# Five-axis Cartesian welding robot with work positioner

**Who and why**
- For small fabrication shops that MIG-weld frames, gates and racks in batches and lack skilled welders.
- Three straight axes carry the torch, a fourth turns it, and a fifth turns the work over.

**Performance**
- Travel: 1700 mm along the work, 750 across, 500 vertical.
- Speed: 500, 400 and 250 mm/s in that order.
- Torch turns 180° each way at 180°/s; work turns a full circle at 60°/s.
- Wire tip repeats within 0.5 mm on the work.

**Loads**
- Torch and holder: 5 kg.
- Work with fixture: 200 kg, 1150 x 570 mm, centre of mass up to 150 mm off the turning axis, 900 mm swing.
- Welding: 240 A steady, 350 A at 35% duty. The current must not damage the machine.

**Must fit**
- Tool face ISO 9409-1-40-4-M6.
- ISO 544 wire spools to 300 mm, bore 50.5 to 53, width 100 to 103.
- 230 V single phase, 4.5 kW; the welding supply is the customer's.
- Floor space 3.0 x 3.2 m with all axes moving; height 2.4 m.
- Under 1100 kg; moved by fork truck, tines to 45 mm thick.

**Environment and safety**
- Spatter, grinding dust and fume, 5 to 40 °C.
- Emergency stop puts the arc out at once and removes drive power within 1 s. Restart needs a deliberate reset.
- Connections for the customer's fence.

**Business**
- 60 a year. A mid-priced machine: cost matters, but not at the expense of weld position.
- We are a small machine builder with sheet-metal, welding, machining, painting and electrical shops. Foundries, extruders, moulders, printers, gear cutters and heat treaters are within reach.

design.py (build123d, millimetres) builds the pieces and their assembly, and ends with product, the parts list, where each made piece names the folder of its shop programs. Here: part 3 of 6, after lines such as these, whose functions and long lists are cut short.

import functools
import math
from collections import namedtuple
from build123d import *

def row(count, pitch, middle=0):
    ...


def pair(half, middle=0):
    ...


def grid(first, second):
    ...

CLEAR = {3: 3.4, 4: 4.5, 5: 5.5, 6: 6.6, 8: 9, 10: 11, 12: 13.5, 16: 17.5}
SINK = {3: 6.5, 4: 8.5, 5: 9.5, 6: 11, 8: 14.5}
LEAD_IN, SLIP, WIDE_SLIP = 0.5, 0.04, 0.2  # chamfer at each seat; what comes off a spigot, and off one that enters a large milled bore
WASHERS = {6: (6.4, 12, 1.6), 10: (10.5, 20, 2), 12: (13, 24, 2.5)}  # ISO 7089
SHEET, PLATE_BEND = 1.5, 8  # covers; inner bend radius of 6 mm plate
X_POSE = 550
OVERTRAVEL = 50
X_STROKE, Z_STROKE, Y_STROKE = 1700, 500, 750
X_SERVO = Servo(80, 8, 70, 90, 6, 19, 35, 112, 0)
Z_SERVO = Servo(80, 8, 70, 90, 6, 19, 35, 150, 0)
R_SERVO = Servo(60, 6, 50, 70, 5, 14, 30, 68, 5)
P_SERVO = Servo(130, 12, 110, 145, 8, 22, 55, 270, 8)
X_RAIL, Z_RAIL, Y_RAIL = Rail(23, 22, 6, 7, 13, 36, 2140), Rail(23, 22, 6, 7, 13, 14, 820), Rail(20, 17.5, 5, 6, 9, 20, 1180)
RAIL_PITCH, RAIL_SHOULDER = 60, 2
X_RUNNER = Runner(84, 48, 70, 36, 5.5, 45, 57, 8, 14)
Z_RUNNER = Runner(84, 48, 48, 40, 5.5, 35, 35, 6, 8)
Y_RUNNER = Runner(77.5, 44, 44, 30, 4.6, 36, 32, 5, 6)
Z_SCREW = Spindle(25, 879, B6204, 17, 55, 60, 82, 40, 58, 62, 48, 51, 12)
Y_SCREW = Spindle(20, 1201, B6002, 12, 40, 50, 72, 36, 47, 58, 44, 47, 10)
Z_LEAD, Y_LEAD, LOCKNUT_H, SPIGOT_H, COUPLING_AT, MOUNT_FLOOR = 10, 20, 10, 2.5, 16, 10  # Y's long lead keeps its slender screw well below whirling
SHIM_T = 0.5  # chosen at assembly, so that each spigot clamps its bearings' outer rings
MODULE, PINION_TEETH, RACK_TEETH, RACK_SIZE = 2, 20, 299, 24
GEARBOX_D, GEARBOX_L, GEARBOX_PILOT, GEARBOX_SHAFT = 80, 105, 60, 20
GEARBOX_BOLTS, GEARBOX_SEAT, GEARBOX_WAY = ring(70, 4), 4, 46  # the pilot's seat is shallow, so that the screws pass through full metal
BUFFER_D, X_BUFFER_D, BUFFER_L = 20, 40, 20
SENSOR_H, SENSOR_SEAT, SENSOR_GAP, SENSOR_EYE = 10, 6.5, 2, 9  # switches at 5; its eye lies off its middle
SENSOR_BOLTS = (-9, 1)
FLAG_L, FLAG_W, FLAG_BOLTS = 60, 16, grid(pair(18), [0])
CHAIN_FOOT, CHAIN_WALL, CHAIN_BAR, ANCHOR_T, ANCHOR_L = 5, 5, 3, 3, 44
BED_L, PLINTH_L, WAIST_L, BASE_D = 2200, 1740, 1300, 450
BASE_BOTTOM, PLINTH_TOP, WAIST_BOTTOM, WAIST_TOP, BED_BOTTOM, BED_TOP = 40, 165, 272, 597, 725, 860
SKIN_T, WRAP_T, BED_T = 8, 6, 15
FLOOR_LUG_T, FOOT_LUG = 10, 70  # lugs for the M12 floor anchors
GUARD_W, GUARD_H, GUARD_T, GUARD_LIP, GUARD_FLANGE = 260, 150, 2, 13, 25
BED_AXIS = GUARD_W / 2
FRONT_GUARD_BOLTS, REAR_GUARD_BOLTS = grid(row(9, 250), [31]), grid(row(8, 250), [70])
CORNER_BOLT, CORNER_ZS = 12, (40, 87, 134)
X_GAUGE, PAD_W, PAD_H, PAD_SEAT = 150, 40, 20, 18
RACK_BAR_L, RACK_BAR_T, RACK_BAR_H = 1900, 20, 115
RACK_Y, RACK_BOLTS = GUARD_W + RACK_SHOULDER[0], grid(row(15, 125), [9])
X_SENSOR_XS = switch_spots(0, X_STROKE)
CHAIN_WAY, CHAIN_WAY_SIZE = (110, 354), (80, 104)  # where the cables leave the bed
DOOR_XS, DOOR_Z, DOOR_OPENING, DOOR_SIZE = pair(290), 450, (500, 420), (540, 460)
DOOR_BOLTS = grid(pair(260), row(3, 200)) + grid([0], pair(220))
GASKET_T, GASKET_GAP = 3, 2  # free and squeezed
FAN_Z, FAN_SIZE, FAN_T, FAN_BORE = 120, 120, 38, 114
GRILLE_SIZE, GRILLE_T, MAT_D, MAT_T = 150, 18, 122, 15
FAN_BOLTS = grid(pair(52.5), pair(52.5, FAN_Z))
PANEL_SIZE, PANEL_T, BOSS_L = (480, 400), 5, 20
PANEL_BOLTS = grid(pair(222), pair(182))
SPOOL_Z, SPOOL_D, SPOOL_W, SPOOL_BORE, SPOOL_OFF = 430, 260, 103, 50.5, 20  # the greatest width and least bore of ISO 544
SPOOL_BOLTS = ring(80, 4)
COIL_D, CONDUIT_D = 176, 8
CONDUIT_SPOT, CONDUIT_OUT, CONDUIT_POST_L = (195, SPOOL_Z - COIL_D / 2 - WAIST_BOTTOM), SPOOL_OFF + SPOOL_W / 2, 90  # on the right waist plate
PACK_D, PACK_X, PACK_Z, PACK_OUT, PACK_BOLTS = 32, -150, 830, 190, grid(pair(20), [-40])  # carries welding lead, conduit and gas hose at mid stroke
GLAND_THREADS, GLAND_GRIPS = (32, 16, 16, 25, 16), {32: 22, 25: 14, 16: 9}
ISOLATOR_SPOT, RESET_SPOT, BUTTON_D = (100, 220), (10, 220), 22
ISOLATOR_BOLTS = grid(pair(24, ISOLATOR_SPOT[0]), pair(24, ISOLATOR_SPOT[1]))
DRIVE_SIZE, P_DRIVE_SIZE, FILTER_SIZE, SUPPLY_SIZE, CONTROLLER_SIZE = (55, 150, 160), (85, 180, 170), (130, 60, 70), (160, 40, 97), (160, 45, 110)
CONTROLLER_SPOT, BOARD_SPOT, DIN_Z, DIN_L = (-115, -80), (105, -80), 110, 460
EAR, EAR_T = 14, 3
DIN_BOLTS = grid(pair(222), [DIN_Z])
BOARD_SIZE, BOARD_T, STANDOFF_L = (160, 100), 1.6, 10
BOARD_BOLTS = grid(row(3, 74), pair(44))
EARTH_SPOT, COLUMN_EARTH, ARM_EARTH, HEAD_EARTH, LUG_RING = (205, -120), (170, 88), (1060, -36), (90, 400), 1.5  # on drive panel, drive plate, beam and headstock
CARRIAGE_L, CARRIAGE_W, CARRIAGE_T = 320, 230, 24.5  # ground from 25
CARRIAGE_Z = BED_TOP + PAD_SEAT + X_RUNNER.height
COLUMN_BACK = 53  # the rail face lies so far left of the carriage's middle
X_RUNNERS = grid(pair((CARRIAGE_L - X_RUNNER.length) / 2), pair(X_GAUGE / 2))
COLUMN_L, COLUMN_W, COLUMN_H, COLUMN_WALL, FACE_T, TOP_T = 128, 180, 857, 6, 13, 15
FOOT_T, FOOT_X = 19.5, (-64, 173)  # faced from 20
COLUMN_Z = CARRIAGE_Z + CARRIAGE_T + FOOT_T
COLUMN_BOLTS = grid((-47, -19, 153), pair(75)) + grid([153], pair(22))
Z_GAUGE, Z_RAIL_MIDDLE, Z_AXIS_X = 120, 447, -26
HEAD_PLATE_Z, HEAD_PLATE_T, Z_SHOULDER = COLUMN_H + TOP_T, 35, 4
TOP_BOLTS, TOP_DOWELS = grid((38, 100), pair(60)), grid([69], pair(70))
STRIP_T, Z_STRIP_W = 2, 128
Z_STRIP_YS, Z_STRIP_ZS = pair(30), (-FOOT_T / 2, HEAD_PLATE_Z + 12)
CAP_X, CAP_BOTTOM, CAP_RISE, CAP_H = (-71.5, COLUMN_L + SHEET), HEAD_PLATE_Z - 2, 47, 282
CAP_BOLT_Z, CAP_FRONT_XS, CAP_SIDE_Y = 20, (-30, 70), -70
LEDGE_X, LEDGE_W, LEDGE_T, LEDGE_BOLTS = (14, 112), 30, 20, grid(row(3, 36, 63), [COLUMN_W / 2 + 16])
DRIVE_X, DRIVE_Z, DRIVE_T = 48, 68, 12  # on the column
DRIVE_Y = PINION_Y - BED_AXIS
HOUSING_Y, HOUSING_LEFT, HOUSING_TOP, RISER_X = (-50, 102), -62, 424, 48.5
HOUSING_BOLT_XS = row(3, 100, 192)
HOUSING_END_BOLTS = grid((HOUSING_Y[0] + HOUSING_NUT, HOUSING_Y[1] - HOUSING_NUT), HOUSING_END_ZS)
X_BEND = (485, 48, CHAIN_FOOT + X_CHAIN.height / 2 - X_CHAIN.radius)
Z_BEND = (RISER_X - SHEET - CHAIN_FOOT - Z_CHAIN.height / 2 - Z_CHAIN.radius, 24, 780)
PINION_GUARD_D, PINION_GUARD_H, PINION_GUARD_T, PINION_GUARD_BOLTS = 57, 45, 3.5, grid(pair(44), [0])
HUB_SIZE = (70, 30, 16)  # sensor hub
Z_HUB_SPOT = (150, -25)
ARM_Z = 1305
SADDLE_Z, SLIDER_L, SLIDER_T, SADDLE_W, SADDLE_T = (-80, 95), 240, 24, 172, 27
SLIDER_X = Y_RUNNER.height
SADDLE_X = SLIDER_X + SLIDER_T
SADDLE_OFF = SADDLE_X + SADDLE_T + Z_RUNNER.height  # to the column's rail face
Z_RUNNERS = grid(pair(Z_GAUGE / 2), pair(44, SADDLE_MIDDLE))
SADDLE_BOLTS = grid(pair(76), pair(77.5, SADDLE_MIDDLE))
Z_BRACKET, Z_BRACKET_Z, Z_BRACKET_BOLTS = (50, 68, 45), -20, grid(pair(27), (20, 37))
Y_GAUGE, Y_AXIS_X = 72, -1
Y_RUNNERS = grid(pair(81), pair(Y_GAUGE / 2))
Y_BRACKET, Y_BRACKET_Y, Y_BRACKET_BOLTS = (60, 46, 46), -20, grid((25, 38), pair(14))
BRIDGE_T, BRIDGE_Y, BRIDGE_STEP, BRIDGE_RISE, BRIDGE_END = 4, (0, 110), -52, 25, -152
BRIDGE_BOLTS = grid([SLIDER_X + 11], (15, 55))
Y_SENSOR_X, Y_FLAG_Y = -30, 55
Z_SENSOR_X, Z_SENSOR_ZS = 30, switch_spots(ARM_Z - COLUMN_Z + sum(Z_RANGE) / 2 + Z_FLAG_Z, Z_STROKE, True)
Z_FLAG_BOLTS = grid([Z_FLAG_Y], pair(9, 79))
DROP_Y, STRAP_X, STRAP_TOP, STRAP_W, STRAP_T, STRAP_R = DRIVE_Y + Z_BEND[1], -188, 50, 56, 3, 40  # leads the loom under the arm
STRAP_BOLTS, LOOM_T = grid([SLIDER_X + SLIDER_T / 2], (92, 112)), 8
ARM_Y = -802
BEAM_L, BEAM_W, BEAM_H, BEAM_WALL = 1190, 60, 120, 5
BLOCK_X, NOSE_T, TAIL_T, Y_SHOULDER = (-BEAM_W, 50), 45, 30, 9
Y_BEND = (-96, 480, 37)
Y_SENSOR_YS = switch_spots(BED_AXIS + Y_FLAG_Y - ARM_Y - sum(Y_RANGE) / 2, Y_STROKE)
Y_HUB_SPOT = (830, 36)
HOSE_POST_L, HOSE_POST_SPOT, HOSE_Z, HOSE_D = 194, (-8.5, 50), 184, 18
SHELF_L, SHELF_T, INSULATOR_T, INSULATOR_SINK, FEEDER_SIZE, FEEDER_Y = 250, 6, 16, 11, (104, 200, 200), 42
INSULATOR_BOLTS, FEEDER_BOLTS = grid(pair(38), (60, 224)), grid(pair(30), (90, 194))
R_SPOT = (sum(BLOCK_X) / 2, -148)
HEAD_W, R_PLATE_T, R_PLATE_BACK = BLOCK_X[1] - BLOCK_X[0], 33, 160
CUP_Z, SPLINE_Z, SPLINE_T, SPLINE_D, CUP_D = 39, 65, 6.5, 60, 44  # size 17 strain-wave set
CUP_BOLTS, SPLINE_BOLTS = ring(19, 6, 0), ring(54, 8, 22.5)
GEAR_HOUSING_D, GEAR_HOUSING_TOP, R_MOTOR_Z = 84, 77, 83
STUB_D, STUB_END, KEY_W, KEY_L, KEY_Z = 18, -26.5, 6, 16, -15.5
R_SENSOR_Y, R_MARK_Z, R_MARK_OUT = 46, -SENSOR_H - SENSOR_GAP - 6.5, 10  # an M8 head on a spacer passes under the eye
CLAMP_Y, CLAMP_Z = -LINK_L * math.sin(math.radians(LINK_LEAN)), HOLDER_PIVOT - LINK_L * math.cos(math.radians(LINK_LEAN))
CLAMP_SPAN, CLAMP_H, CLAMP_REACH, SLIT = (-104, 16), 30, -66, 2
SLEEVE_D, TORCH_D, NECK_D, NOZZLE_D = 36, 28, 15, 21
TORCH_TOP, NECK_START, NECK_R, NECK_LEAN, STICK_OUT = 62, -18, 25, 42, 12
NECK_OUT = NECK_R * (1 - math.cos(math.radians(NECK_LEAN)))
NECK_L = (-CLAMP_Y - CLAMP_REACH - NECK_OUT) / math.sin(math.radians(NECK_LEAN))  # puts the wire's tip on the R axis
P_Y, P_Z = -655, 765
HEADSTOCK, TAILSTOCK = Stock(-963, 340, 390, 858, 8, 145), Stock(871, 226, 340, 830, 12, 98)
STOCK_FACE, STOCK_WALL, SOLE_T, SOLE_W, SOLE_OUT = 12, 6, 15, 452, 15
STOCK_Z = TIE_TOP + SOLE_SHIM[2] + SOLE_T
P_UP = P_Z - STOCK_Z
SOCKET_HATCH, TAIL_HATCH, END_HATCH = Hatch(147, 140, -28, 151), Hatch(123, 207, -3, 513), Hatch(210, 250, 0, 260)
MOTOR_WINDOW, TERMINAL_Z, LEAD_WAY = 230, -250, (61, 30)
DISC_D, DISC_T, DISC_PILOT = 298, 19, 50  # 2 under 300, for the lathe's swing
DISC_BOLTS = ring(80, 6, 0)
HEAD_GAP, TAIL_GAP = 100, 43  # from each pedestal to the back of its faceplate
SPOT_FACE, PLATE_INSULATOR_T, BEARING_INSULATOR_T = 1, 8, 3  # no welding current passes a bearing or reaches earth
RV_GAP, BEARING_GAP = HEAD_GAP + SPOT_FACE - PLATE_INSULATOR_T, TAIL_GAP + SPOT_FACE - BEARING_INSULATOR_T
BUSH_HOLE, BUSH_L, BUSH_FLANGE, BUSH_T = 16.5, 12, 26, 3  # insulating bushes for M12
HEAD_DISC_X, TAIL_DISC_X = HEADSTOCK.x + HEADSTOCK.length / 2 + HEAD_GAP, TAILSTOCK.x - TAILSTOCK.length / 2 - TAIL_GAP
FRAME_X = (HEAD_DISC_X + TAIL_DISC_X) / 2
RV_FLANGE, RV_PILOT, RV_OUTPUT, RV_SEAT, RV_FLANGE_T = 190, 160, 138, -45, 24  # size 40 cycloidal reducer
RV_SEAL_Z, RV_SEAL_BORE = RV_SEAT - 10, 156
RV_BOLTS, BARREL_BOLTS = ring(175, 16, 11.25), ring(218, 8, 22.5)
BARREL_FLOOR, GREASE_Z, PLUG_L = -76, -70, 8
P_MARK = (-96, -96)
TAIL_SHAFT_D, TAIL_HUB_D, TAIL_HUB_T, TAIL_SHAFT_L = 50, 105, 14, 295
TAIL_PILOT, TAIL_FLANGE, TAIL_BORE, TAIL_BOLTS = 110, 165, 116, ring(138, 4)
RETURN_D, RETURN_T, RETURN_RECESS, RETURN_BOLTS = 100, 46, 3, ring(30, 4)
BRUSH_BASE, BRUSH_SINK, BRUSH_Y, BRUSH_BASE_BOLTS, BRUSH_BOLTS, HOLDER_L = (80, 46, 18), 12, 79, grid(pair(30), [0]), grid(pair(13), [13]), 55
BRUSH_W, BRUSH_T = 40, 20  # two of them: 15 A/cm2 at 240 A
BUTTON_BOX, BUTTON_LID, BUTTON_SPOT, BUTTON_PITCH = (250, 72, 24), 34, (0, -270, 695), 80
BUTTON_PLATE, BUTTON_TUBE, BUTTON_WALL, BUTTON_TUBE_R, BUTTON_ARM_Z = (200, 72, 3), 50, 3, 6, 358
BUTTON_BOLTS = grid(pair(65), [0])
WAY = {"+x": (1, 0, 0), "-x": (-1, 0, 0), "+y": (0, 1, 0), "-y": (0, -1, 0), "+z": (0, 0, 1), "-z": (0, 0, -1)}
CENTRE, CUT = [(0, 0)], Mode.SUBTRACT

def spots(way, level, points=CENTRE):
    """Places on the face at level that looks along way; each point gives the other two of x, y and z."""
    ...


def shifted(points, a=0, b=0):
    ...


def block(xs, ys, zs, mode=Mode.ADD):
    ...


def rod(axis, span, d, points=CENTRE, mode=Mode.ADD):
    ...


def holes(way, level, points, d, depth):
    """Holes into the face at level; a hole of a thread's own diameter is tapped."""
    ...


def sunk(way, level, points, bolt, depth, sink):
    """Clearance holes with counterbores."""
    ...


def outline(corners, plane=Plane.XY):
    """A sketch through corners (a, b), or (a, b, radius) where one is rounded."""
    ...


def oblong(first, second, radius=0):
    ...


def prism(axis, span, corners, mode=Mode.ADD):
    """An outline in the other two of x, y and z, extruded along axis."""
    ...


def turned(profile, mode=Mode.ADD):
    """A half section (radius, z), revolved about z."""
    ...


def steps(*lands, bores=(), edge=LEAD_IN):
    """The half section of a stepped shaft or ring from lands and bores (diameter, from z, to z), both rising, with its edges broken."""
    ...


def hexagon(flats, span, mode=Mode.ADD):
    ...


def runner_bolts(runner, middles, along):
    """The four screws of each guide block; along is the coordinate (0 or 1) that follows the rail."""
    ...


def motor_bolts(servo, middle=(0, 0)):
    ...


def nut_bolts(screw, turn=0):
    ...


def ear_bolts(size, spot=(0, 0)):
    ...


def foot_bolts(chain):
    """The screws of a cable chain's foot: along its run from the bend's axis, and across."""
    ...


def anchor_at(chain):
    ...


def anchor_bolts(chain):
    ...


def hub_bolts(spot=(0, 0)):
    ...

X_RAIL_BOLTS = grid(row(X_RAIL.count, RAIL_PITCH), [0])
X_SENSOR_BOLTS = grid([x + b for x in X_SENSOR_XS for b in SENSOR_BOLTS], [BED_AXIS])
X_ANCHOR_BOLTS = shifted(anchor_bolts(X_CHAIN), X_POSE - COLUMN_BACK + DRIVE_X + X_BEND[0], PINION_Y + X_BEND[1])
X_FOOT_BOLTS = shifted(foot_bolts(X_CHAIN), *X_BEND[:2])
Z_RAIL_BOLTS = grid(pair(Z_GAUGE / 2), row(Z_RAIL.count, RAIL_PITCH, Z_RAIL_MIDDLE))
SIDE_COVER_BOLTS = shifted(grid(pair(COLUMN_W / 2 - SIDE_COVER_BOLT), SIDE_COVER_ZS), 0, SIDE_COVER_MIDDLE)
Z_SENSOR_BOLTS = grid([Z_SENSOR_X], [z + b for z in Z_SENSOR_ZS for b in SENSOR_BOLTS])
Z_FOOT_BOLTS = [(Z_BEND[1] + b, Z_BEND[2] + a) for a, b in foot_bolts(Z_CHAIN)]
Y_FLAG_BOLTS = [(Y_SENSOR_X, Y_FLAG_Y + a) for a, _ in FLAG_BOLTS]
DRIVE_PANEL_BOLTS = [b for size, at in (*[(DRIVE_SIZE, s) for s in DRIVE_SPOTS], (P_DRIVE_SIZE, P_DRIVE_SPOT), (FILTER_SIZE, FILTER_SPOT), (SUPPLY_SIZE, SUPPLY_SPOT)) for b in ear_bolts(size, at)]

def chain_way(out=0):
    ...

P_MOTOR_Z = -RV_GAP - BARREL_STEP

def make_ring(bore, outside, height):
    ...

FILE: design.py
def make_grease_plug():  # DIN 906
    with BuildPart() as part:
        turned(steps((10, -PLUG_L, 0)))
        hexagon(5, (-4, 0), CUT)
    return part.part


def make_cable_tie():
    """As drawn tight round the strap and the loom under it."""
    with BuildPart() as part:
        prism("x", pair(2.4), oblong(pair(STRAP_W / 2 + 1.2), (-STRAP_T - LOOM_T - 1.2, 1.2), 1.2))
        block(pair(2.4), pair(STRAP_W / 2), (-STRAP_T - LOOM_T, 0), CUT)
        block(pair(4), (STRAP_W / 2, STRAP_W / 2 + 6), (-8, 0))
    return part.part


def make_key():
    with BuildPart() as part:
        prism("x", (0, KEY_W), oblong(pair(KEY_W / 2), pair(KEY_L / 2), KEY_W / 2))
    return part.part


def make_standoff():
    with BuildPart() as part:
        hexagon(5.5, (0, STANDOFF_L))
        rod("z", (-6, 0), 3)
        holes("+z", STANDOFF_L, CENTRE, 3, 7)
    return part.part


def make_earth_lug():
    with BuildPart() as part:
        rod("z", (0, LUG_RING), 10)
        block((0, 20), pair(3), (0, LUG_RING))
        block((11, 20), pair(3), (0, 5))
        holes("-z", 0, CENTRE, 5.3, LUG_RING)
    return part.part


def make_grommet(bore, hole, wall):
    with BuildPart() as part:
        turned([(bore / 2, -wall - 2), (hole / 2, -wall - 2), (hole / 2 + 1, -wall), (hole / 2, -wall), (hole / 2, 0), (hole / 2 + 3, 0), (hole / 2 + 3, 2, 1), (bore / 2, 2, 1)])
    return part.part


def make_loom_grommet():
    with BuildPart() as part:
        prism("z", (-BED_T, 0), chain_way())
        prism("z", (0, 2), chain_way(3))
        prism("z", (-BED_T - 2, -BED_T), chain_way(1))
        prism("z", (-BED_T - 2, 2), oblong(pair(22, CHAIN_WAY[0] + 8), pair(39, CHAIN_WAY[1]), 5), CUT)
    return part.part


def make_clip(d, middle, bolt):
    """A rubber-lined P-clip, DIN 3016; its tab lies on z = 0, and its ring runs along y."""
    with BuildPart() as part:
        rod("y", pair(7.5), d + 6, [middle])
        block((middle[0], 10), pair(7.5), (0, 1.8))
        rod("y", pair(7.5), d, [middle], CUT)
        holes("-z", 0, CENTRE, CLEAR[bolt], 2)
    return part.part


def make_o_ring(bore):
    with BuildPart() as part:
        Torus(bore / 2 + 1, 1)
    return part.part


def make_shim(bore, bearing):
    return make_ring(bore, bearing[1] - 0.1, SHIM_T)


def make_levelling_foot(d, pad, height, lug=0):
    """Its stud turns in the pad; a bolt-down foot has a lug toward +x."""
    t = FLOOR_LUG_T if lug else 4
    with BuildPart() as part:
        turned([(0, 0), (pad / 2, 0), (pad / 2, t), (d * 0.8, t + 5), (d / 2, t + 5), (d / 2, height), (0, height)])
        hexagon(d / 2, (height - 8, height), CUT)
        if lug:
            prism("z", (0, t), oblong((-18, lug + 18), pair(18), 18))
            holes("-z", 0, [(lug, 0)], CLEAR[12], t)
    return part.part


def make_floor_anchor():
    """Wedge anchor M12 with its washer and nut; the 80 that stand in the concrete are left off"""
    washer = FLOOR_LUG_T + WASHERS[12][2]
    with BuildPart() as part:
        turned(steps((12, 0, FLOOR_LUG_T), (WASHERS[12][1], FLOOR_LUG_T, washer), (12, washer, washer + 16), edge=0.3))
        hexagon(18, (washer, washer + 10.8))
    return part.part


def make_lifting_eye():  # DIN 580 M12
    with BuildPart() as part:
        turned([(0, -20), (6, -20), (6, 0), (15, 0), (15, 4), (9, 10), (0, 10)])
        with Locations((0, 0, 27)):
            Torus(21, 5.5, rotation=(90, 0, 0))
    return part.part


def make_buffer(d, stud):
    with BuildPart() as part:
        turned([(0, -10), (stud / 2, -10), (stud / 2, 0), (d / 2, 0), (d / 2, BUFFER_L, 3), (0, BUFFER_L)])
    return part.part


def race(bearing):
    return bearing[0] + 0.32 * (bearing[1] - bearing[0])


def bearing_ring(bore, outside, width):
    with BuildPart() as part:
        turned(steps((outside, 0, width), bores=[(bore, 0, width)], edge=0.3))
    return part.part


def make_inner_ring(bearing):
    return bearing_ring(bearing[0], race(bearing), bearing[2])


def make_outer_ring(bearing):
    return bearing_ring(race(bearing) + 0.6, bearing[1], bearing[2])


def make_locknut(bearing, outside, height):
    with BuildPart() as part:
        turned([(bearing[0] / 2, 0), (race(bearing) / 2 - 0.3, 0), (race(bearing) / 2 - 0.3, 0.6), (outside / 2, 1.5), (outside / 2, height), (bearing[0] / 2, height)])
        with PolarLocations(outside / 2, 4):
            Box(4, 4, 2 * height, mode=CUT)
    return part.part


def rail_section(rail, play=0):
    w, h = rail.width / 2 + play, rail.height
    half = [(w, 0), (w, 0.3 * h), (w - 2.5, 0.42 * h), (w - 2.5, 0.58 * h), (w, 0.7 * h), (w, h - 1.5), (w - 1.5, h + play)]
    return half + [(-y, z) for y, z in half[::-1]]


def make_rail(rail):
    bolts = grid(row(rail.count, RAIL_PITCH), [0])
    with BuildPart() as part:
        prism("x", pair(rail.length / 2), rail_section(rail))
        holes("+z", rail.height, bolts, rail.hole, rail.height)
        holes("+z", rail.height, bolts, SINK[rail.bolt], rail.height - rail.seat)
    return part.part


def make_runner(runner, rail):
    """A guide block, with end caps and wipers; z = 0 is the rail's seat."""
    steel = runner.length / 2 - 13
    with BuildPart() as part:
        block(pair(runner.length / 2), pair(runner.body / 2 - 0.5), (runner.gap, runner.height - 1))
        block(pair(steel), pair(runner.body / 2), (runner.gap, runner.height))
        block(pair(steel), pair(runner.width / 2), (runner.height - runner.depth, runner.height))
        prism("x", pair(runner.length / 2), rail_section(rail, 0.05), CUT)
        holes("+z", runner.height, runner_bolts(runner, CENTRE, 0), runner.bolt, runner.depth)
    return part.part


def make_ball_screw(screw):
    """z = 0 is the shoulder at the fixed bearings; the motor lies toward +z."""
    bore, _, width = screw.bearing
    with BuildPart() as part:
        turned(steps((bore, -screw.length - width - 2, -screw.length), (screw.d, -screw.length, 0), (bore, 0, 2 * width + LOCKNUT_H + 2), (screw.tail, 2 * width + LOCKNUT_H + 2, 2 * width + COUPLING_AT + 0.4 * screw.coupling_l)))
    return part.part


def make_ball_nut(screw):
    with BuildPart() as part:
        rod("z", (-screw.collar, 0), screw.flange)
        block(pair(screw.flats / 2), pair(screw.flange), pair(screw.collar), Mode.INTERSECT)
        rod("z", (0, screw.nut_l), screw.nut - SLIP)
        holes("+z", screw.nut_l, CENTRE, screw.d + 0.1, screw.nut_l + screw.collar)
        holes("+z", 0, nut_bolts(screw), CLEAR[6], screw.collar)
    return part.part


def make_coupling(screw, servo):
    """A disc coupling with two slit clamp hubs."""
    length, d = screw.coupling_l, screw.coupling
    with BuildPart() as part:
        turned(steps((d, 0, 0.4 * length), (d - 6, 0.4 * length, 0.6 * length), (d, 0.6 * length, length), bores=[(screw.tail, 0, length / 2), (servo.shaft, length / 2, length)]))
        for span in ((0, 0.35 * length), (0.65 * length, length)):
            block((0, d), pair(0.75), span, CUT)
        holes("-y", -d / 2, grid([0.33 * d], (0.18 * length, 0.82 * length)), 7, 0.3 * d)
    return part.part


def plugs(servo):
    """The heights of a servo's power and encoder sockets, on its +x side."""
    return (servo.length * 0.45, servo.length - 13)


def make_servo(servo):
    """Flange on z = 0, the body above it, the shaft below. The rear cap holds the encoder."""
    half, cut = servo.frame / 2, servo.frame * 0.3
    body = [(half, cut - half), (half, half - cut), (half - cut, half), (cut - half, half), (-half, half - cut), (-half, cut - half), (cut - half, -half), (half - cut, -half)]
    with BuildPart() as part:
        prism("z", (0, servo.flange), oblong(pair(half), pair(half), servo.frame / 16))
        prism("z", (servo.flange, servo.length - 24), body)
        rod("z", (servo.length - 24, servo.length), 0.9 * servo.frame)
        rod("z", (-3, 0), servo.pilot - SLIP)
        for z in plugs(servo):
            block((half - 8, half + 13), pair(11), pair(9, z))
        holes("-z", 0, motor_bolts(servo), CLEAR[servo.bolt], servo.flange)
        holes("-z", -3, CENTRE, servo.shaft + 0.1, servo.length - 6)
        rod("z", (12, servo.length - 30), servo.frame / 2 + 1, mode=CUT)
    return part.part


def make_rotor(servo):
    with BuildPart() as part:
        turned(steps((servo.shaft, -servo.reach, 12.1), (servo.frame / 2, 12.1, servo.length - 30.1), (servo.shaft, servo.length - 30.1, servo.length - 10)))
        if servo.key:
            block((0, servo.shaft / 2 + servo.key * 0.4), pair(servo.key / 2), (2 - servo.reach, -8))
    return part.part


def keyway(d, width, span):
    block((0, d / 2 + width * 0.4 + 0.3), pair(width / 2), span, CUT)


def make_gearbox():
    """Planetary reducer, size 80; output face on z = 0."""
    half = X_SERVO.frame / 2
    with BuildPart() as part:
        rod("z", (-3, 0), GEARBOX_PILOT - SLIP)
        rod("z", (0, GEARBOX_L - 25), GEARBOX_D - 1)
        prism("z", (GEARBOX_L - 25, GEARBOX_L), oblong(pair(half), pair(half), 5))
        holes("+z", GEARBOX_L, CENTRE, X_SERVO.pilot, 4)
        holes("+z", GEARBOX_L, CENTRE, 34.1, GEARBOX_L - 12)
        holes("-z", -3, CENTRE, GEARBOX_SHAFT + 0.1, 15)
        holes("-z", 0, GEARBOX_BOLTS, 6, 12)
        holes("+z", GEARBOX_L, motor_bolts(X_SERVO), 6, 15)
    return part.part


def make_gearbox_input():
    with BuildPart() as part:
        rod("z", (50, GEARBOX_L - 5), 34)
        holes("+z", GEARBOX_L - 5, CENTRE, X_SERVO.shaft, 33)
        block((0, 17), pair(0.75), (GEARBOX_L - 25, GEARBOX_L), CUT)
    return part.part


def make_gearbox_output():
    with BuildPart() as part:
        turned(steps((GEARBOX_SHAFT, -40, 12.1), (34, 12.1, 49.5)))
        block((0, GEARBOX_SHAFT / 2 + 2.4), pair(3), (-38, -10))
    return part.part


PINION_Z, PINION_HUB = BED_TOP + RACK_BAR_H - COLUMN_Z - DRIVE_Z, 12
PRESSURE, BACKLASH = math.radians(20), 0.15


def make_pinion():
    pitch = MODULE * PINION_TEETH / 2
    base, flank = pitch * math.cos(PRESSURE), []
    for r in (base, (base + pitch) / 2, pitch, pitch + MODULE / 2, pitch + MODULE):
        roll = math.acos(base / r)
        flank.append((r, (math.pi * MODULE / 2 - BACKLASH) / 2 / pitch + math.tan(PRESSURE) - PRESSURE - math.tan(roll) + roll))
    flank.insert(0, (pitch - 1.25 * MODULE, flank[0][1]))
    tooth = [(r, -a) for r, a in flank] + flank[::-1]
    with BuildPart() as part:
        prism("z", (0, RACK_SIZE), [(r * math.cos(t := a + math.tau * k / PINION_TEETH), r * math.sin(t)) for k in range(PINION_TEETH) for r, a in tooth])
        rod("z", (RACK_SIZE, RACK_SIZE + PINION_HUB), 38)
        holes("-z", 0, CENTRE, GEARBOX_SHAFT, RACK_SIZE + PINION_HUB)
        keyway(GEARBOX_SHAFT, 6, (0, RACK_SIZE + PINION_HUB))
        holes("-x", -19, [(0, RACK_SIZE + PINION_HUB / 2)], 6, 12)
    return part.part


def make_rack():
    step, line, lean = math.pi * MODULE, RACK_SIZE - MODULE, math.tan(PRESSURE) * MODULE
    first = (X_POSE - COLUMN_BACK + DRIVE_X + step / 2) % step - step / 2  # a gap faces the pinion
    gaps, half = row(RACK_TEETH, step, first), step / 4
    teeth = [p for x in gaps for p in ((x - half - lean, RACK_SIZE), (x - half + 1.25 * lean, line - 1.25 * MODULE), (x + half - 1.25 * lean, line - 1.25 * MODULE), (x + half + lean, RACK_SIZE))]
    with BuildPart() as part:
        with BuildSketch():
            Polygon((teeth[-1][0], 0), *teeth[::-1], (teeth[0][0], 0), align=None)
        extrude(amount=RACK_SIZE)
        sunk("+z", RACK_SIZE, RACK_BOLTS, 6, RACK_SIZE, 7)
    return part.part


def make_flexspline():
    with BuildPart() as part:
        turned([(5, CUP_Z), (13.6, CUP_Z), (13.6, CUP_Z + 2), (CUP_D / 2, CUP_Z + 2), (CUP_D / 2, SPLINE_Z + SPLINE_T), (CUP_D / 2 - 1, SPLINE_Z + SPLINE_T), (CUP_D / 2 - 1, CUP_Z + 3), (5, CUP_Z + 3)])
        holes("-z", CUP_Z, CUP_BOLTS, CLEAR[4], 3)
    return part.part


def make_circular_spline():
    with BuildPart() as part:
        rod("z", (0, SPLINE_T), SPLINE_D - SLIP)
        holes("-z", 0, CENTRE, CUP_D + 0.1, SPLINE_T)
        holes("-z", 0, SPLINE_BOLTS, CLEAR[3], SPLINE_T)
    return part.part


WAVE_SET_Z = SPLINE_Z - 6


def make_wave_generator():
    with BuildPart() as part:
        turned(steps((26, SPLINE_Z - 11, SPLINE_Z), (CUP_D - 2.1, SPLINE_Z, SPLINE_Z + SPLINE_T), bores=[(R_SERVO.shaft, SPLINE_Z - 11, SPLINE_Z + SPLINE_T)]))
        keyway(R_SERVO.shaft, R_SERVO.key, (SPLINE_Z - 11, SPLINE_Z + SPLINE_T))
        holes("-x", -13, [(0, WAVE_SET_Z)], 4, 8)
    return part.part

def make_rv_case():
    """Cycloidal reducer with its main bearings and lip seal; z = 0 is the output face."""
    with BuildPart() as part:
        turned(steps((RV_PILOT - SLIP, RV_SEAT - 20, RV_SEAT), (RV_FLANGE, RV_SEAT, RV_SEAT + RV_FLANGE_T), (RV_PILOT - 4, RV_SEAT + RV_FLANGE_T, -8),
                     bores=[(RV_OUTPUT + 0.1, RV_SEAT - 20, -50), (RV_OUTPUT + 8.1, -50, -25), (RV_OUTPUT + 0.1, -25, -8)]))
        turned(oblong((RV_PILOT / 2 - 1.6, RV_PILOT), pair(1.4, RV_SEAL_Z)), CUT)
        holes("-z", RV_SEAT, RV_BOLTS, CLEAR[8], RV_FLANGE_T)
    return part.part


def make_rv_output():
    with BuildPart() as part:
        turned(steps((RV_OUTPUT, RV_SEAT - 20, -49.9), (RV_OUTPUT + 8, -49.9, -25.1), (RV_OUTPUT, -25.1, 0), (DISC_PILOT - SLIP, 0, 4)))
        holes("-z", RV_SEAT - 20, CENTRE, 36.1, 42)
        holes("+z", 0, DISC_BOLTS, 12, 20)
    return part.part


RV_SET_Z = P_MOTOR_Z + 20


def make_rv_input():
    with BuildPart() as part:
        rod("z", (P_MOTOR_Z + 7, -24), 36)
        holes("-z", P_MOTOR_Z + 7, CENTRE, P_SERVO.shaft, P_SERVO.reach - 5)
        keyway(P_SERVO.shaft, P_SERVO.key, (P_MOTOR_Z, P_MOTOR_Z + P_SERVO.reach))
        holes("-x", -18, [(0, RV_SET_Z)], 6, 9)
    return part.part


INSERT_SET_Z = -22 + 5


def make_tail_housing():
    """Piloted flange bearing, size 210, whose insert aligns itself and floats; z = 0 is its flange's seat."""
    with BuildPart() as part:
        turned(steps((TAIL_PILOT - SLIP, -STOCK_FACE, 0), (TAIL_FLANGE, 0, 13), (104, 13, 24), bores=[(66.1, -STOCK_FACE, -2), (76.1, -2, 16), (66.1, 16, 24)]))
        holes("-z", 0, TAIL_BOLTS, BUSH_HOLE, 13)
    return part.part


def make_tail_insert():
    with BuildPart() as part:
        turned(steps((66, -22, -1.9), (76, -1.9, 15.9), (66, 15.9, BEARING_GAP - TAIL_HUB_T), bores=[(TAIL_SHAFT_D, -22, BEARING_GAP - TAIL_HUB_T)]))
        holes("+y", 33, [(0, INSERT_SET_Z)], 6, 10)
    return part.part


BRUSH_ZS = pair(BRUSH_T / 2 + 1.5, TAIL_SHAFT_L - TAIL_GAP - TAILSTOCK.length - BRUSH_BASE[2] - RETURN_RECESS + RETURN_T / 2)  # side by side on the return disc's rim


def make_brush_holder():
    with BuildPart() as part:
        block(pair(BRUSH_W / 2 + 5), (-25, 22), (0, HOLDER_L))
        for z in BRUSH_ZS:
            block(pair(BRUSH_W / 2 + 0.1), (-25, 2), pair(BRUSH_T / 2 + 0.1, z), CUT)
        rod("x", (BRUSH_W / 2 + 5, BRUSH_W / 2 + 10), 20, [(0, LEAD_WAY[1] - BRUSH_BASE[2])])
        holes("-z", 0, BRUSH_BOLTS, CLEAR[5], HOLDER_L)
    return part.part


def make_brush():
    with BuildPart() as part:
        block(pair(BRUSH_W / 2), (-36, 2), pair(BRUSH_T / 2))
        rod("z", pair(BRUSH_T), RETURN_D, [(0, -BRUSH_Y)], CUT)
    return part.part


def make_sensor():
    """Flat inductive switch; it looks along +z, and its lead leaves toward -x."""
    with BuildPart() as part:
        prism("z", (0, SENSOR_H), oblong(pair(15), pair(9), 1.5))
        sunk("+z", SENSOR_H, grid(SENSOR_BOLTS, [0]), 3, SENSOR_H, SENSOR_H - SENSOR_SEAT)
    return part.part


def make_sensor_hub():
    length, width, height = HUB_SIZE
    with BuildPart() as part:
        prism("z", (0, height), oblong(pair(length / 2), pair(width / 2), 3))
        rod("z", (height, height + 6), 8, grid(row(4, 11), [0]))
        sunk("+z", height, hub_bolts(), 4, height, height - 5)
    return part.part


def chain_place(chain, s):
    """The place at s along a cable chain's middle line, from the top of its bend: y looks outward."""
    bend = math.pi * chain.radius
    angle = 90 - math.degrees(min(max(s, 0), bend) / chain.radius)
    return Rot(0, 0, angle - 90) * Pos(s if s < 0 else max(s - bend, 0), chain.radius)


def make_chain(chain):
    """A cable chain about the axis of its bend, which lies toward +x; the run at +y ends in the foot."""
    half, high, r = chain.width / 2, chain.height / 2, chain.radius
    bend = math.pi * r
    count = round(bend / chain.pitch)
    joints = [-k * chain.pitch for k in range(chain.held, 0, -1)] + [bend * k / count for k in range(count)] + [bend + k * chain.pitch for k in range(chain.free + 1)]
    middles = [(a + b) / 2 for a, b in zip(joints, joints[1:])]
    with BuildPart() as part:
        with BuildSketch(Plane.XY.offset(-half), mode=Mode.PRIVATE) as cheek:
            Circle(r + high)
            Circle(r - high, mode=CUT)
            Rectangle(2 * r, 4 * r, align=(Align.MAX, Align.CENTER), mode=CUT)
            for y, links in ((r, chain.held), (-r, chain.free)):
                with Locations((0, y)):
                    Rectangle(links * chain.pitch, chain.height, align=(Align.MAX, Align.CENTER))
            with Locations(*[chain_place(chain, s) for s in joints[1:-1]]):
                Circle(chain.height / 7, mode=CUT)
                with Locations((0, high), (0, -high)):
                    Rectangle(3, high * 0.7, mode=CUT)
        extrude(cheek.sketch, CHAIN_WALL)
        mirror(about=Plane.XY)
        with Locations(*[chain_place(chain, s) * Pos(0, side * (high - CHAIN_BAR / 2 - 0.5)) for s in middles for side in (1, -1)]):
            Box(chain.pitch * 0.55, CHAIN_BAR, chain.width - 2)
        side = -1 if chain.inner else 1
        face = r + side * (high + CHAIN_FOOT)
        block(pair(chain.pitch / 2 - 3, foot_bolts(chain)[0][0]), (r + side * (high - 1), face), pair(half))
        holes("-y" if chain.inner else "+y", face, foot_bolts(chain), 4, CHAIN_FOOT + CHAIN_BAR + 1)
    return part.part


def make_chain_bracket(chain, ear):
    """The bracket at a chain's other end: it lies on y = 0, with its ear toward z = ear."""
    half = chain.width / 2 + 0.5
    with BuildPart() as part:
        block(pair(ANCHOR_L / 2), (0, ANCHOR_T - 0.5), (-ear * (half + 2), ear * (half + 22)))
        for side in (1, -1):
            prism("z", sorted((side * half, side * (half + 2))), [(-ANCHOR_L / 2, 0), (ANCHOR_L / 2, 0), (ANCHOR_L / 2, chain.height, 10), (-ANCHOR_L / 2, chain.height, 10)])
        holes("-y", 0, [(a - anchor_at(chain), ear * b) for a, b in anchor_bolts(chain)], CLEAR[4], ANCHOR_T)
    return part.part


def make_torch():
    """Machine MIG torch: body, swan neck, gas nozzle and wire, from the middle of its clamp."""
    lean = math.radians(NECK_LEAN)
    knee = Vector(0, NECK_OUT, NECK_START - NECK_R * math.sin(lean))
    neck = Plane(knee, z_dir=(0, math.sin(lean), -math.cos(lean)))
    end = NECK_L - STICK_OUT
    with BuildPart() as part:
        turned([(0, NECK_START), (TORCH_D / 2 - 3, NECK_START), (TORCH_D / 2, NECK_START + 3), (TORCH_D / 2, TORCH_TOP - 16), (HOSE_D / 2 + 2, TORCH_TOP), (0, TORCH_TOP)])
        with BuildSketch(Plane.XY.offset(NECK_START)):
            Circle(NECK_D / 2)
        revolve(axis=Axis((0, NECK_R, NECK_START), (1, 0, 0)), revolution_arc=NECK_LEAN)
        shape = [(0, 0), (NECK_D / 2, 0), (NECK_D / 2, end - 92), (12.5, end - 92), (12.5, end - 78), (NOZZLE_D / 2, end - 78), (NOZZLE_D / 2, end - 22), (7.5, end), (6, end), (6, end - 6), (0.6, end - 6), (0.6, NECK_L), (0, NECK_L)]
        revolve(outline(shape, Plane(knee, x_dir=(1, 0, 0), z_dir=Vector(1, 0, 0).cross(neck.z_dir))), Axis(knee, neck.z_dir))
    return part.part


FEEDER_OUTLET, PACK_INLET = HOSE_Z - SHELF_T - INSULATOR_T, (11, 15)  # the pack's clamp: how far under the wire's line, and how long


def make_feeder():
    """Four-roll wire feeder in a closed insulating case, with its motor, gas valve, torch socket and a clamp for the cable pack."""
    width, length, height = FEEDER_SIZE
    with BuildPart() as part:
        prism("x", pair(width / 2), [(FEEDER_Y, 0), (FEEDER_Y + length, 0), (FEEDER_Y + length, height, 15), (FEEDER_Y, height, 15)])
        prism("x", (-width / 2, 2 - width / 2), oblong(pair(80, FEEDER_Y + length / 2), (110, 185), 8), CUT)
        rod("y", (FEEDER_Y - 30, FEEDER_Y), 44, [(0, FEEDER_OUTLET)])
        rod("y", (FEEDER_Y + length, FEEDER_Y + length + PACK_INLET[1]), 44, [(0, FEEDER_OUTLET - PACK_INLET[0])])
        holes("-z", 0, FEEDER_BOLTS, 6, 12)
    return part.part


def make_reel():
    rim, hub = SPOOL_D / 2, SPOOL_BORE / 2
    with BuildPart() as part:
        turned([(hub, 0), (rim, 0), (rim, 6), (70, 6), (70, SPOOL_W - 6), (rim, SPOOL_W - 6), (rim, SPOOL_W), (66, SPOOL_W), (62, SPOOL_W - 30), (44, SPOOL_W - 30), (40, SPOOL_W), (hub, SPOOL_W)])
    return part.part


def make_wire_coil():
    return make_ring(140, COIL_D, SPOOL_W - 12)


def make_unit(size):
    """A screwed-on electrical unit: it stands on y = 0, with an ear above and below and two rows of terminals in front."""
    width, depth, height = size
    with BuildPart() as part:
        block(pair(width / 2), (0, depth), pair(height / 2))
        block(pair(12), (0, EAR_T), pair(height / 2 + EAR))
        for z in pair(height / 2 - 14):
            block(pair(width / 2 - 6), (depth, depth + 10), pair(7, z))
        holes("-y", 0, ear_bolts(size), CLEAR[4], EAR_T)
    return part.part


DIN_SECTION = [(13.5, 0), (13.5, 6.5), (17.5, 6.5), (17.5, 7.5), (12.5, 7.5), (12.5, 1)]  # EN 60715, 35 x 7.5


def make_din_rail():
    with BuildPart() as part:
        prism("x", pair(DIN_L / 2), [(y, z) for z, y in DIN_SECTION] + [(y, -z) for z, y in DIN_SECTION[::-1]])
        holes("-y", 0, shifted(DIN_BOLTS, 0, -DIN_Z), CLEAR[4], 1)
    return part.part


def make_din_unit(size):
    """A unit that clips behind the lips of the 35 mm rail."""
    width, depth, height = size
    with BuildPart() as part:
        prism("x", pair(width / 2), [(4, -height / 2), (depth - 18, -height / 2), (depth - 18, -22.5), (depth, -22.5), (depth, 22.5), (depth - 18, 22.5), (depth - 18, height / 2), (4, height / 2)])
        prism("x", pair(width / 2), [(4, -16.9), (6.5, -16.9), (6.5, -17.5), (7.5, -17.5), (7.5, 17.5), (6.5, 17.5), (6.5, 16.9), (4, 16.9)], CUT)
    return part.part


def make_fan():
    with BuildPart() as part:
        prism("y", (-FAN_T, 0), oblong(pair(FAN_SIZE / 2), pair(FAN_SIZE / 2), 6))
        holes("+y", 0, CENTRE, FAN_BORE, FAN_T)
        rod("y", (-FAN_T + 4, 0), 46)
        block(pair(FAN_SIZE / 2 - 1), (-4, 0), pair(3))
        block(pair(3), (-4, 0), pair(FAN_SIZE / 2 - 1))
        holes("+y", 0, shifted(FAN_BOLTS, 0, -FAN_Z), 4, 12)
    return part.part


def make_grille():
    """The louvred cover of a filter, with a round pocket for its mat."""
    with BuildPart() as part:
        prism("y", (0, GRILLE_T), oblong(pair(GRILLE_SIZE / 2), pair(GRILLE_SIZE / 2), 6))
        holes("-y", 0, CENTRE, MAT_D, MAT_T)
        for z in row(9, 12):
            prism("y", (MAT_T, GRILLE_T), oblong(pair(math.sqrt((FAN_BORE / 2) ** 2 - z * z)), pair(4, z), 4), CUT)
        holes("-y", 0, shifted(FAN_BOLTS, 0, -FAN_Z), CLEAR[4], GRILLE_T)
    return part.part


def make_filter_mat():
    with BuildPart() as part:
        rod("y", (0, MAT_T), MAT_D)
    return part.part


def make_door_gasket():
    with BuildPart() as part:
        prism("y", (0, GASKET_T), oblong(pair(DOOR_SIZE[0] / 2), pair(DOOR_SIZE[1] / 2), 10))
        prism("y", (0, GASKET_T), oblong(pair(DOOR_OPENING[0] / 2), pair(DOOR_OPENING[1] / 2), 15), CUT)
        holes("-y", 0, DOOR_BOLTS, CLEAR[5], GASKET_T)
    return part.part


def make_reset_button():
    with BuildPart() as part:
        turned(steps((BUTTON_D, -40, 0), (30, 0, 11), (24, 11, 14)))
    return part.part


def make_isolator():
    with BuildPart() as part:
        prism("z", (0, 4), oblong(pair(33), pair(33), 5))
        rod("z", (-60, 0), 45)
        rod("z", (4, 14), 46)
        block(pair(6), pair(23), (14, 32))
        holes("-z", 0, shifted(ISOLATOR_BOLTS, -ISOLATOR_SPOT[0], -ISOLATOR_SPOT[1]), CLEAR[4], 4)
    return part.part


def make_gland(thread):
    """As drawn tight on its cable."""
    with BuildPart() as part:
        rod("z", (-15, 26), thread)
        hexagon(thread + 4, (0, 8))
        hexagon(thread + 4, (12, 22))
        holes("+z", 26, CENTRE, GLAND_GRIPS[thread], 41)
    return part.part


def make_socket():
    with BuildPart() as part:
        turned(steps((28, -16, 0), (36, 0, 3), (29, 3, 16), bores=[(0, -16, 8), (23, 8, 16)]))
        block(pair(1.5), (10, 12), (8, 15))
    return part.part


def make_line_socket(connector):
    d = connector.thread
    with BuildPart() as part:
        turned(steps((d, -16, 0), (d + 8, 0, 3), (d, 3, 18), bores=[(0, -16, 8), (d - 6, 8, 18)]))
        block(pair(1.5), (d / 2 - 4.5, d / 2 - 2), (8, 17))
    return part.part


def make_line_plug(connector):
    """It stands in its socket: insert, coupling ring, and a shell that clamps the cable and its screen."""
    r, grip, end = connector.thread / 2, connector.cable / 2, 2 * connector.thread + 15
    with BuildPart() as part:
        turned([(0, 8), (r - 3.1, 8), (r - 3.1, 18), (r + 0.05, 18), (r + 0.05, 5), (r + 4, 5), (r + 4, 26), (r, 26), (r, end - 12), (grip + 3, end), (grip, end), (grip, 30), (0, 30)])
        block(pair(1.6), (r - 4.6, r - 3), (8, 18), CUT)
    return part.part


def make_button_box():
    length, width, height = BUTTON_BOX
    with BuildPart() as part:
        prism("z", (0, height), oblong(pair(length / 2), pair(width / 2), 6))
        prism("z", (8, height), oblong(pair(length / 2 - 3), pair(width / 2 - 3), 3), CUT)
        holes("-z", 0, BUTTON_BOLTS, 4, 8)
        holes("-z", 0, CENTRE, 9, 8)
    return part.part


def make_button_lid():
    length, width, _ = BUTTON_BOX
    with BuildPart() as part:
        prism("z", (0, BUTTON_LID), oblong(pair(length / 2), pair(width / 2), 6))
        fillet(part.edges().group_by(Axis.Z)[-1], 3)
        prism("z", (0, BUTTON_LID - 3), oblong(pair(length / 2 - 3), pair(width / 2 - 3), 3), CUT)
        holes("+z", BUTTON_LID, grid(row(3, BUTTON_PITCH), [0]), BUTTON_D, 3)
    return part.part


def make_button(mushroom):
    cap = [(15, 10), (9, 10), (9, 17), (20, 17), (20, 28, 7), (0, 28)] if mushroom else [(15, 11), (12, 11), (12, 14, 1.5), (0, 14)]
    with BuildPart() as part:
        turned([(0, -40), (14, -40), (14, -3), (11, -3), (11, 0), (15, 0), *cap])
    return part.part


# ================================================================ datums of the links
def facing(origin, way, x_dir):
    return Plane(origin, x_dir=WAY[x_dir], z_dir=WAY[way]).location


BED = Pos(0, 0, BED_TOP)
BASE_MIDDLE = Pos(0, BASE_D / 2, 0)
HALF_TURN, FLIP = Rot(0, 0, 180), Rot(180, 0, 0)
LEFT_WAIST, RIGHT_WAIST = (BASE_MIDDLE * Pos(x, 0, WAIST_BOTTOM) for x in pair(WAIST_L / 2))
SPOOL = facing((WAIST_L / 2, BASE_D / 2, SPOOL_Z), "+x", "+y")
CONDUIT_POST = RIGHT_WAIST * facing((0, *CONDUIT_SPOT), "+x", "-z")
PANEL_Y = SKIN_T + BOSS_L + PANEL_T
DRIVE_PANEL, CONTROL_PANEL = (Pos(x, PANEL_Y, DOOR_Z) for x in DOOR_XS)
DOORS = [Pos(x, BASE_D + GASKET_GAP, DOOR_Z) for x in DOOR_XS]
GRILLES = [at * Pos(0, SHEET, FAN_Z) for at in DOORS]
PACK_BRACKET = Pos(PACK_X, BASE_D, PACK_Z)
PACK_CLIP, PACK_RING = PACK_BRACKET * Pos(0, PACK_OUT, 0) * Rot(0, 0, 90), (-PACK_D / 2 - 12, PACK_D / 2 + 3)
BOARD = CONTROL_PANEL * facing((BOARD_SPOT[0], STANDOFF_L, BOARD_SPOT[1]), "+y", "-x")
X_RAILS = [Pos(0, y, BED_TOP + PAD_SEAT) for y in pair(X_GAUGE / 2, BED_AXIS)]
X_STOP = X_STROKE / 2 + OVERTRAVEL + CARRIAGE_L / 2 + BUFFER_L
BED_ENDS = [Pos(0, BED_AXIS, BED_TOP) * turn for turn in (HALF_TURN, Pos())]
CORNERS = grid(pair(BED_L / 2 - CORNER_BOLT), CORNER_ZS)
CARRIAGE = Pos(X_POSE, BED_AXIS, CARRIAGE_Z)
COLUMN = Pos(X_POSE - COLUMN_BACK, BED_AXIS, COLUMN_Z)
DRIVE = COLUMN * Pos(DRIVE_X, DRIVE_Y, DRIVE_Z)
X_MOTOR = DRIVE * Pos(0, 0, GEARBOX_L) * Rot(0, 0, 180)
Z_AXIS = COLUMN * Pos(Z_AXIS_X, 0, HEAD_PLATE_Z + Z_SHOULDER)
SADDLE = Pos(X_POSE - COLUMN_BACK - SADDLE_OFF, BED_AXIS, ARM_Z)
Z_NUT = SADDLE * Pos(SADDLE_OFF + Z_AXIS_X, 0, Z_BRACKET_Z)
Y_BRACKET_AT = SADDLE * Pos(Y_AXIS_X, Y_BRACKET_Y, 0)
Y_NUT = Y_BRACKET_AT * facing((0, 0, 0), "+y", "+z")
STRAP = SADDLE * Pos(0, 0, SADDLE_Z[0])
ARM = SADDLE * Pos(0, ARM_Y - BED_AXIS, 0)
Y_AXIS = ARM * facing((Y_AXIS_X, BEAM_L + Y_SHOULDER, 0), "+y", "-x")
SHELF = ARM * Pos(R_SPOT[0], BEAM_L, BEAM_H / 2)
HEAD = ARM * Pos(*R_SPOT, -BEAM_H / 2 - R_PLATE_T)
R_MOTOR = HEAD * Pos(0, 0, R_MOTOR_Z) * Rot(0, 0, 90)
CLAMP = HEAD * Pos(0, CLAMP_Y, CLAMP_Z)
TORCH = CLAMP * Pos(0, CLAMP_REACH, 0)
X_CHAIN_AT = DRIVE * facing(X_BEND, "-y", "+x")
Z_CHAIN_AT = DRIVE * facing(Z_BEND, "+y", "+z")
Y_CHAIN_AT = ARM * facing(Y_BEND, "+x", "-y")
TIE = Pos(0, P_Y, 0)
HEAD_AT, TAIL_AT = (Pos(stock.x, P_Y, STOCK_Z) for stock in (HEADSTOCK, TAILSTOCK))
HEAD_DISC, TAIL_DISC = DISCS = [facing((HEAD_DISC_X, P_Y, P_Z), "+x", "+y"), facing((TAIL_DISC_X, P_Y, P_Z), "-x", "-y")]
REDUCER = HEAD_DISC * Pos(0, 0, -PLATE_INSULATOR_T)
P_MOTOR = REDUCER * Pos(0, 0, P_MOTOR_Z) * Rot(0, 0, 90) * FLIP
TAIL_BEARING = TAIL_DISC * Pos(0, 0, -BEARING_GAP)
MOTOR_HOOD = HEAD_AT * facing((-HEADSTOCK.length / 2, 0, P_UP), "-x", "-y")
BRUSH_HOOD = TAIL_AT * facing((TAILSTOCK.length / 2, 0, P_UP), "+x", "+y")
BRUSH = BRUSH_HOOD * Pos(0, BRUSH_Y, BRUSH_BASE[2])
FRAME = Pos(FRAME_X, P_Y, P_Z)
BUTTONS, ELBOW = HEAD_AT * Pos(BUTTON_SPOT), HEAD_AT * Pos(*BUTTON_SPOT[:2], BUTTON_ARM_Z)
SOCKET_HATCHES, TAIL_HATCHES = ([at * facing((hatch.across, side * stock.width / 2, hatch.up), way, x_dir) for side, way, x_dir in ((-1, "-y", "+x"), (1, "+y", "-x"))]
                                for at, stock, hatch in ((HEAD_AT, HEADSTOCK, SOCKET_HATCH), (TAIL_AT, TAILSTOCK, TAIL_HATCH)))
END_HATCH_AT = TAIL_AT * facing((TAILSTOCK.length / 2, 0, END_HATCH.up), "+x", "+y")
X_SENSORS = [BED * Pos(x, BED_AXIS, 0) for x in X_SENSOR_XS]
Z_SENSORS = [COLUMN * facing((Z_SENSOR_X, COLUMN_W / 2, z), "+y", "+z") for z in Z_SENSOR_ZS]
Y_SENSORS = [ARM * facing((Y_SENSOR_X, y, BEAM_H / 2), "+z", "+y") for y in Y_SENSOR_YS]
R_SENSOR = HEAD * facing((0, R_SENSOR_Y, 0), "-z", "-y")
P_SENSOR = HEAD_AT * facing((HEADSTOCK.length / 2, P_MARK[0], P_UP + P_MARK[1] - SENSOR_EYE), "+x", "+z")
Z_HUB, Y_HUB = DRIVE * Pos(*Z_HUB_SPOT, 0), ARM * facing((-BEAM_W, *Y_HUB_SPOT), "-x", "+y")
EARTH_LUG, COLUMN_LUG, ARM_LUG = DRIVE_PANEL * facing((EARTH_SPOT[0], 0, EARTH_SPOT[1]), "+y", "+z"), DRIVE * Pos(*COLUMN_EARTH, 0), ARM * facing((-BEAM_W, *ARM_EARTH), "-x", "-y")
HEAD_LUG = HEAD_AT * facing((-HEADSTOCK.length / 2, *HEAD_EARTH), "-x", "-z")
POST_TOP = ARM * Pos(*HOSE_POST_SPOT, BEAM_H / 2 + HOSE_POST_L)
HEAD_TERMINALS = HEAD_AT * Pos(-HEADSTOCK.length / 2, 0, P_UP + TERMINAL_Z) * Rot(0, 0, 90)


def on(datums, way, level, points=CENTRE):
    """Places on a face of one datum, or of each of several."""
    return [datum * spot for datum in (datums if isinstance(datums, list) else [datums]) for spot in spots(way, level, points)]


def mount_at(axis, screw):
    return axis * Pos(0, 0, 2 * screw.bearing[2] + SHIM_T + SPIGOT_H)


def bracket_at(at, chain):
    return at * Pos(anchor_at(chain), -chain.radius - chain.height / 2 - ANCHOR_T, 0)


Z_MOTOR, Y_MOTOR = (mount_at(axis, screw) * Pos(0, 0, screw.mount) for axis, screw in ((Z_AXIS, Z_SCREW), (Y_AXIS, Y_SCREW)))

# Screws: name, standard, the body that carries them, and their places. Those on column, arm, torch and frame go in with medium thread lock.
SCREWS = {
    "X rail screw": ("ISO4762 M6x25", "base", on(X_RAILS, "+z", X_RAIL.seat, X_RAIL_BOLTS)),
    "Rack screw": ("ISO4762 M6x30", "base", on(BED * Pos(0, RACK_Y, RACK_BAR_H), "+z", RACK_SIZE - 7, RACK_BOLTS)),
    "Front guard screw": ("ISO7380 M5x10", "base", on(BED, "-y", 0, FRONT_GUARD_BOLTS)),
    "Rear guard screw": ("ISO7380 M5x10", "base", on(BED, "-y", GUARD_W - GUARD_T, REAR_GUARD_BOLTS)),
    "Corner screw": ("ISO7380 M4x8", "base", on(BED, "-y", 0, CORNERS) + on(BED, "+y", GUARD_W, CORNERS)),
    "Door screw": ("ISO7380 M5x12", "base", on(DOORS, "+y", SHEET, DOOR_BOLTS)),
    "Fan screw": ("ISO4762 M4x30", "base", on(DOORS[0], "+y", SHEET + GRILLE_T, FAN_BOLTS)),
    "Filter screw": ("ISO4762 M4x25", "base", on(DOORS[1], "+y", SHEET + GRILLE_T, FAN_BOLTS)),
    "Pack bracket screw": ("ISO4762 M6x16", "base", on(PACK_BRACKET, "+y", WRAP_T, PACK_BOLTS)),
    "Pack clip screw": ("ISO7380 M6x10", "base", on(PACK_CLIP, "+z", 1.8)),
    "Panel screw": ("ISO4762 M6x16", "base", on([DRIVE_PANEL, CONTROL_PANEL], "+y", 0, PANEL_BOLTS)),
    "Unit screw": ("ISO4762 M4x8", "base", on(DRIVE_PANEL, "+y", EAR_T, DRIVE_PANEL_BOLTS) + on(CONTROL_PANEL, "+y", EAR_T, ear_bolts(CONTROLLER_SIZE, CONTROLLER_SPOT)) + on(CONTROL_PANEL, "+y", 1, DIN_BOLTS)),
    "Earth screw": ("ISO4762 M5x8", "base", on(DRIVE_PANEL, "+y", LUG_RING, [EARTH_SPOT])),
    "Board screw": ("ISO4762 M3x6", "base", on(BOARD, "+z", BOARD_T, BOARD_BOLTS)),
    "Isolator screw": ("ISO7380 M4x10", "base", on(LEFT_WAIST, "-x", -4, ISOLATOR_BOLTS)),
    "Spindle screw": ("ISO4762 M6x16", "base", on(SPOOL, "+z", 8, SPOOL_BOLTS)),
    "Conduit post screw": ("ISO4762 M6x16", "base", on(CONDUIT_POST, "-z", -WRAP_T)),
    "Conduit set screw": ("ISO4026 M6x16", "base", on(CONDUIT_POST, "+z", CONDUIT_OUT + CONDUIT_D / 2 + 16)),
    "X sensor screw": ("ISO4762 M3x12", "base", on(BED, "+z", SENSOR_SEAT, X_SENSOR_BOLTS)),
    "X bracket screw": ("ISO7380 M4x10", "base", on(BED, "+z", ANCHOR_T - 0.5, X_ANCHOR_BOLTS)),
    "X block screw": ("ISO4762 M8x25", "column", on(CARRIAGE, "+z", CARRIAGE_T - 9, runner_bolts(X_RUNNER, X_RUNNERS, 0))),
    "X flag screw": ("ISO4762 M5x25", "column", on(CARRIAGE, "+z", CARRIAGE_T - 9, FLAG_BOLTS)),
    "Column screw": ("ISO4762 M12x40", "column", on(COLUMN, "+z", 0, COLUMN_BOLTS)),
    "Z rail screw": ("ISO4762 M6x25", "column", on(COLUMN, "-x", -Z_RAIL.seat, Z_RAIL_BOLTS)),
    "Side cover screw": ("ISO7380 M4x8", "column", on(COLUMN, "-x", -SHEET, SIDE_COVER_BOLTS)),
    "Top screw": ("ISO4762 M8x35", "column", on(COLUMN, "+z", HEAD_PLATE_Z + HEAD_PLATE_T - 12, TOP_BOLTS)),
    "Z motor screw": ("ISO4762 M6x100", "column", on(Z_MOTOR, "+z", Z_SERVO.flange, motor_bolts(Z_SERVO))),
    "Z strip screw": ("ISO7380 M4x10", "column", on(COLUMN, "-x", FOOT_X[0] - STRIP_T, grid(Z_STRIP_YS, Z_STRIP_ZS))),
    "Cap screw": ("ISO7380 M4x10", "column", on(COLUMN, "-y", -COLUMN_W / 2 - SHEET, grid(CAP_FRONT_XS, [HEAD_PLATE_Z + CAP_BOLT_Z])) + on(COLUMN, "+x", CAP_X[1], [(CAP_SIDE_Y, HEAD_PLATE_Z + CAP_BOLT_Z)])),
    "Z sensor screw": ("ISO4762 M3x12", "column", on(COLUMN, "+y", COLUMN_W / 2 + SENSOR_SEAT, Z_SENSOR_BOLTS)),
    "Ledge screw": ("ISO4762 M10x35", "column", on(COLUMN, "+z", DRIVE_Z + LEDGE_T + WASHERS[10][2], LEDGE_BOLTS)),
    "Gearbox screw": ("ISO4762 M6x20", "column", on(DRIVE, "-z", -DRIVE_T, GEARBOX_BOLTS)),
    "Pinion guard screw": ("ISO7380 M4x12", "column", on(DRIVE, "-z", -DRIVE_T - PINION_GUARD_T, PINION_GUARD_BOLTS)),
    "X motor screw": ("ISO4762 M6x20", "column", on(X_MOTOR, "+z", X_SERVO.flange, motor_bolts(X_SERVO))),
    "Z hub screw": ("ISO4762 M4x12", "column", on(Z_HUB, "+z", 5, hub_bolts())),
    "Column earth screw": ("ISO4762 M5x8", "column", on(COLUMN_LUG, "+z", LUG_RING)),
    "Housing screw": ("ISO7380 M4x10", "column", [p for way, y in zip(("-y", "+y"), HOUSING_Y) for p in on(DRIVE, way, y, grid(HOUSING_BOLT_XS, [-DRIVE_T / 2]))]),
    "Housing end screw": ("ISO7380 M4x6", "column", on(DRIVE, "-x", HOUSING_LEFT - SHEET, HOUSING_END_BOLTS)),
    "X chain screw": ("ISO7380 M4x20", "column", on(DRIVE, "-z", -DRIVE_T, X_FOOT_BOLTS)),
    "Z chain screw": ("ISO7380 M4x10", "column", on(DRIVE, "+x", RISER_X, Z_FOOT_BOLTS)),
    "Pinion set screw": ("ISO4026 M6x8", "x pinion", on(DRIVE, "-x", -GEARBOX_SHAFT / 2 - 8, [(0, PINION_Z + RACK_SIZE + PINION_HUB / 2)])),
    "Z block screw": ("ISO4762 M6x20", "saddle", on(SADDLE, "-x", SADDLE_X + 14, runner_bolts(Z_RUNNER, Z_RUNNERS, 1))),
    "Z nut screw": ("ISO4762 M6x20", "saddle", on(Z_NUT, "-z", -Z_SCREW.collar, nut_bolts(Z_SCREW))),
    "Z nut bracket screw": ("ISO4762 M6x16", "saddle", on(SADDLE, "-x", SADDLE_X + 10.5, shifted(Z_BRACKET_BOLTS, 0, Z_BRACKET_Z))),
    "Slider screw": ("ISO4762 M8x50", "saddle", on(SADDLE, "-x", SLIDER_X, SADDLE_BOLTS)),
    "Y block screw": ("ISO4762 M5x16", "saddle", on(SADDLE, "+x", SADDLE_X - 13, runner_bolts(Y_RUNNER, Y_RUNNERS, 0))),
    "Y nut screw": ("ISO4762 M6x20", "saddle", on(Y_NUT, "-z", -Y_SCREW.collar, nut_bolts(Y_SCREW))),
    "Y nut bracket screw": ("ISO4762 M5x20", "saddle", on(SADDLE, "+x", SADDLE_X - 13, shifted(Y_BRACKET_BOLTS, Y_BRACKET_Y))),

    "Bridge screw": ("ISO4762 M5x16", "saddle", on(SADDLE, "+z", SADDLE_Z[1] + BRIDGE_T, BRIDGE_BOLTS)),
    "Strap screw": ("ISO4762 M5x12", "saddle", on(STRAP, "-z", -STRAP_T, STRAP_BOLTS)),
    "Y flag screw": ("ISO4762 M5x12", "saddle", on(SADDLE, "+z", SADDLE_Z[1] + BRIDGE_T, Y_FLAG_BOLTS)),
    "Z flag screw": ("ISO4762 M5x45", "saddle", on(SADDLE, "-x", SLIDER_X, Z_FLAG_BOLTS)),
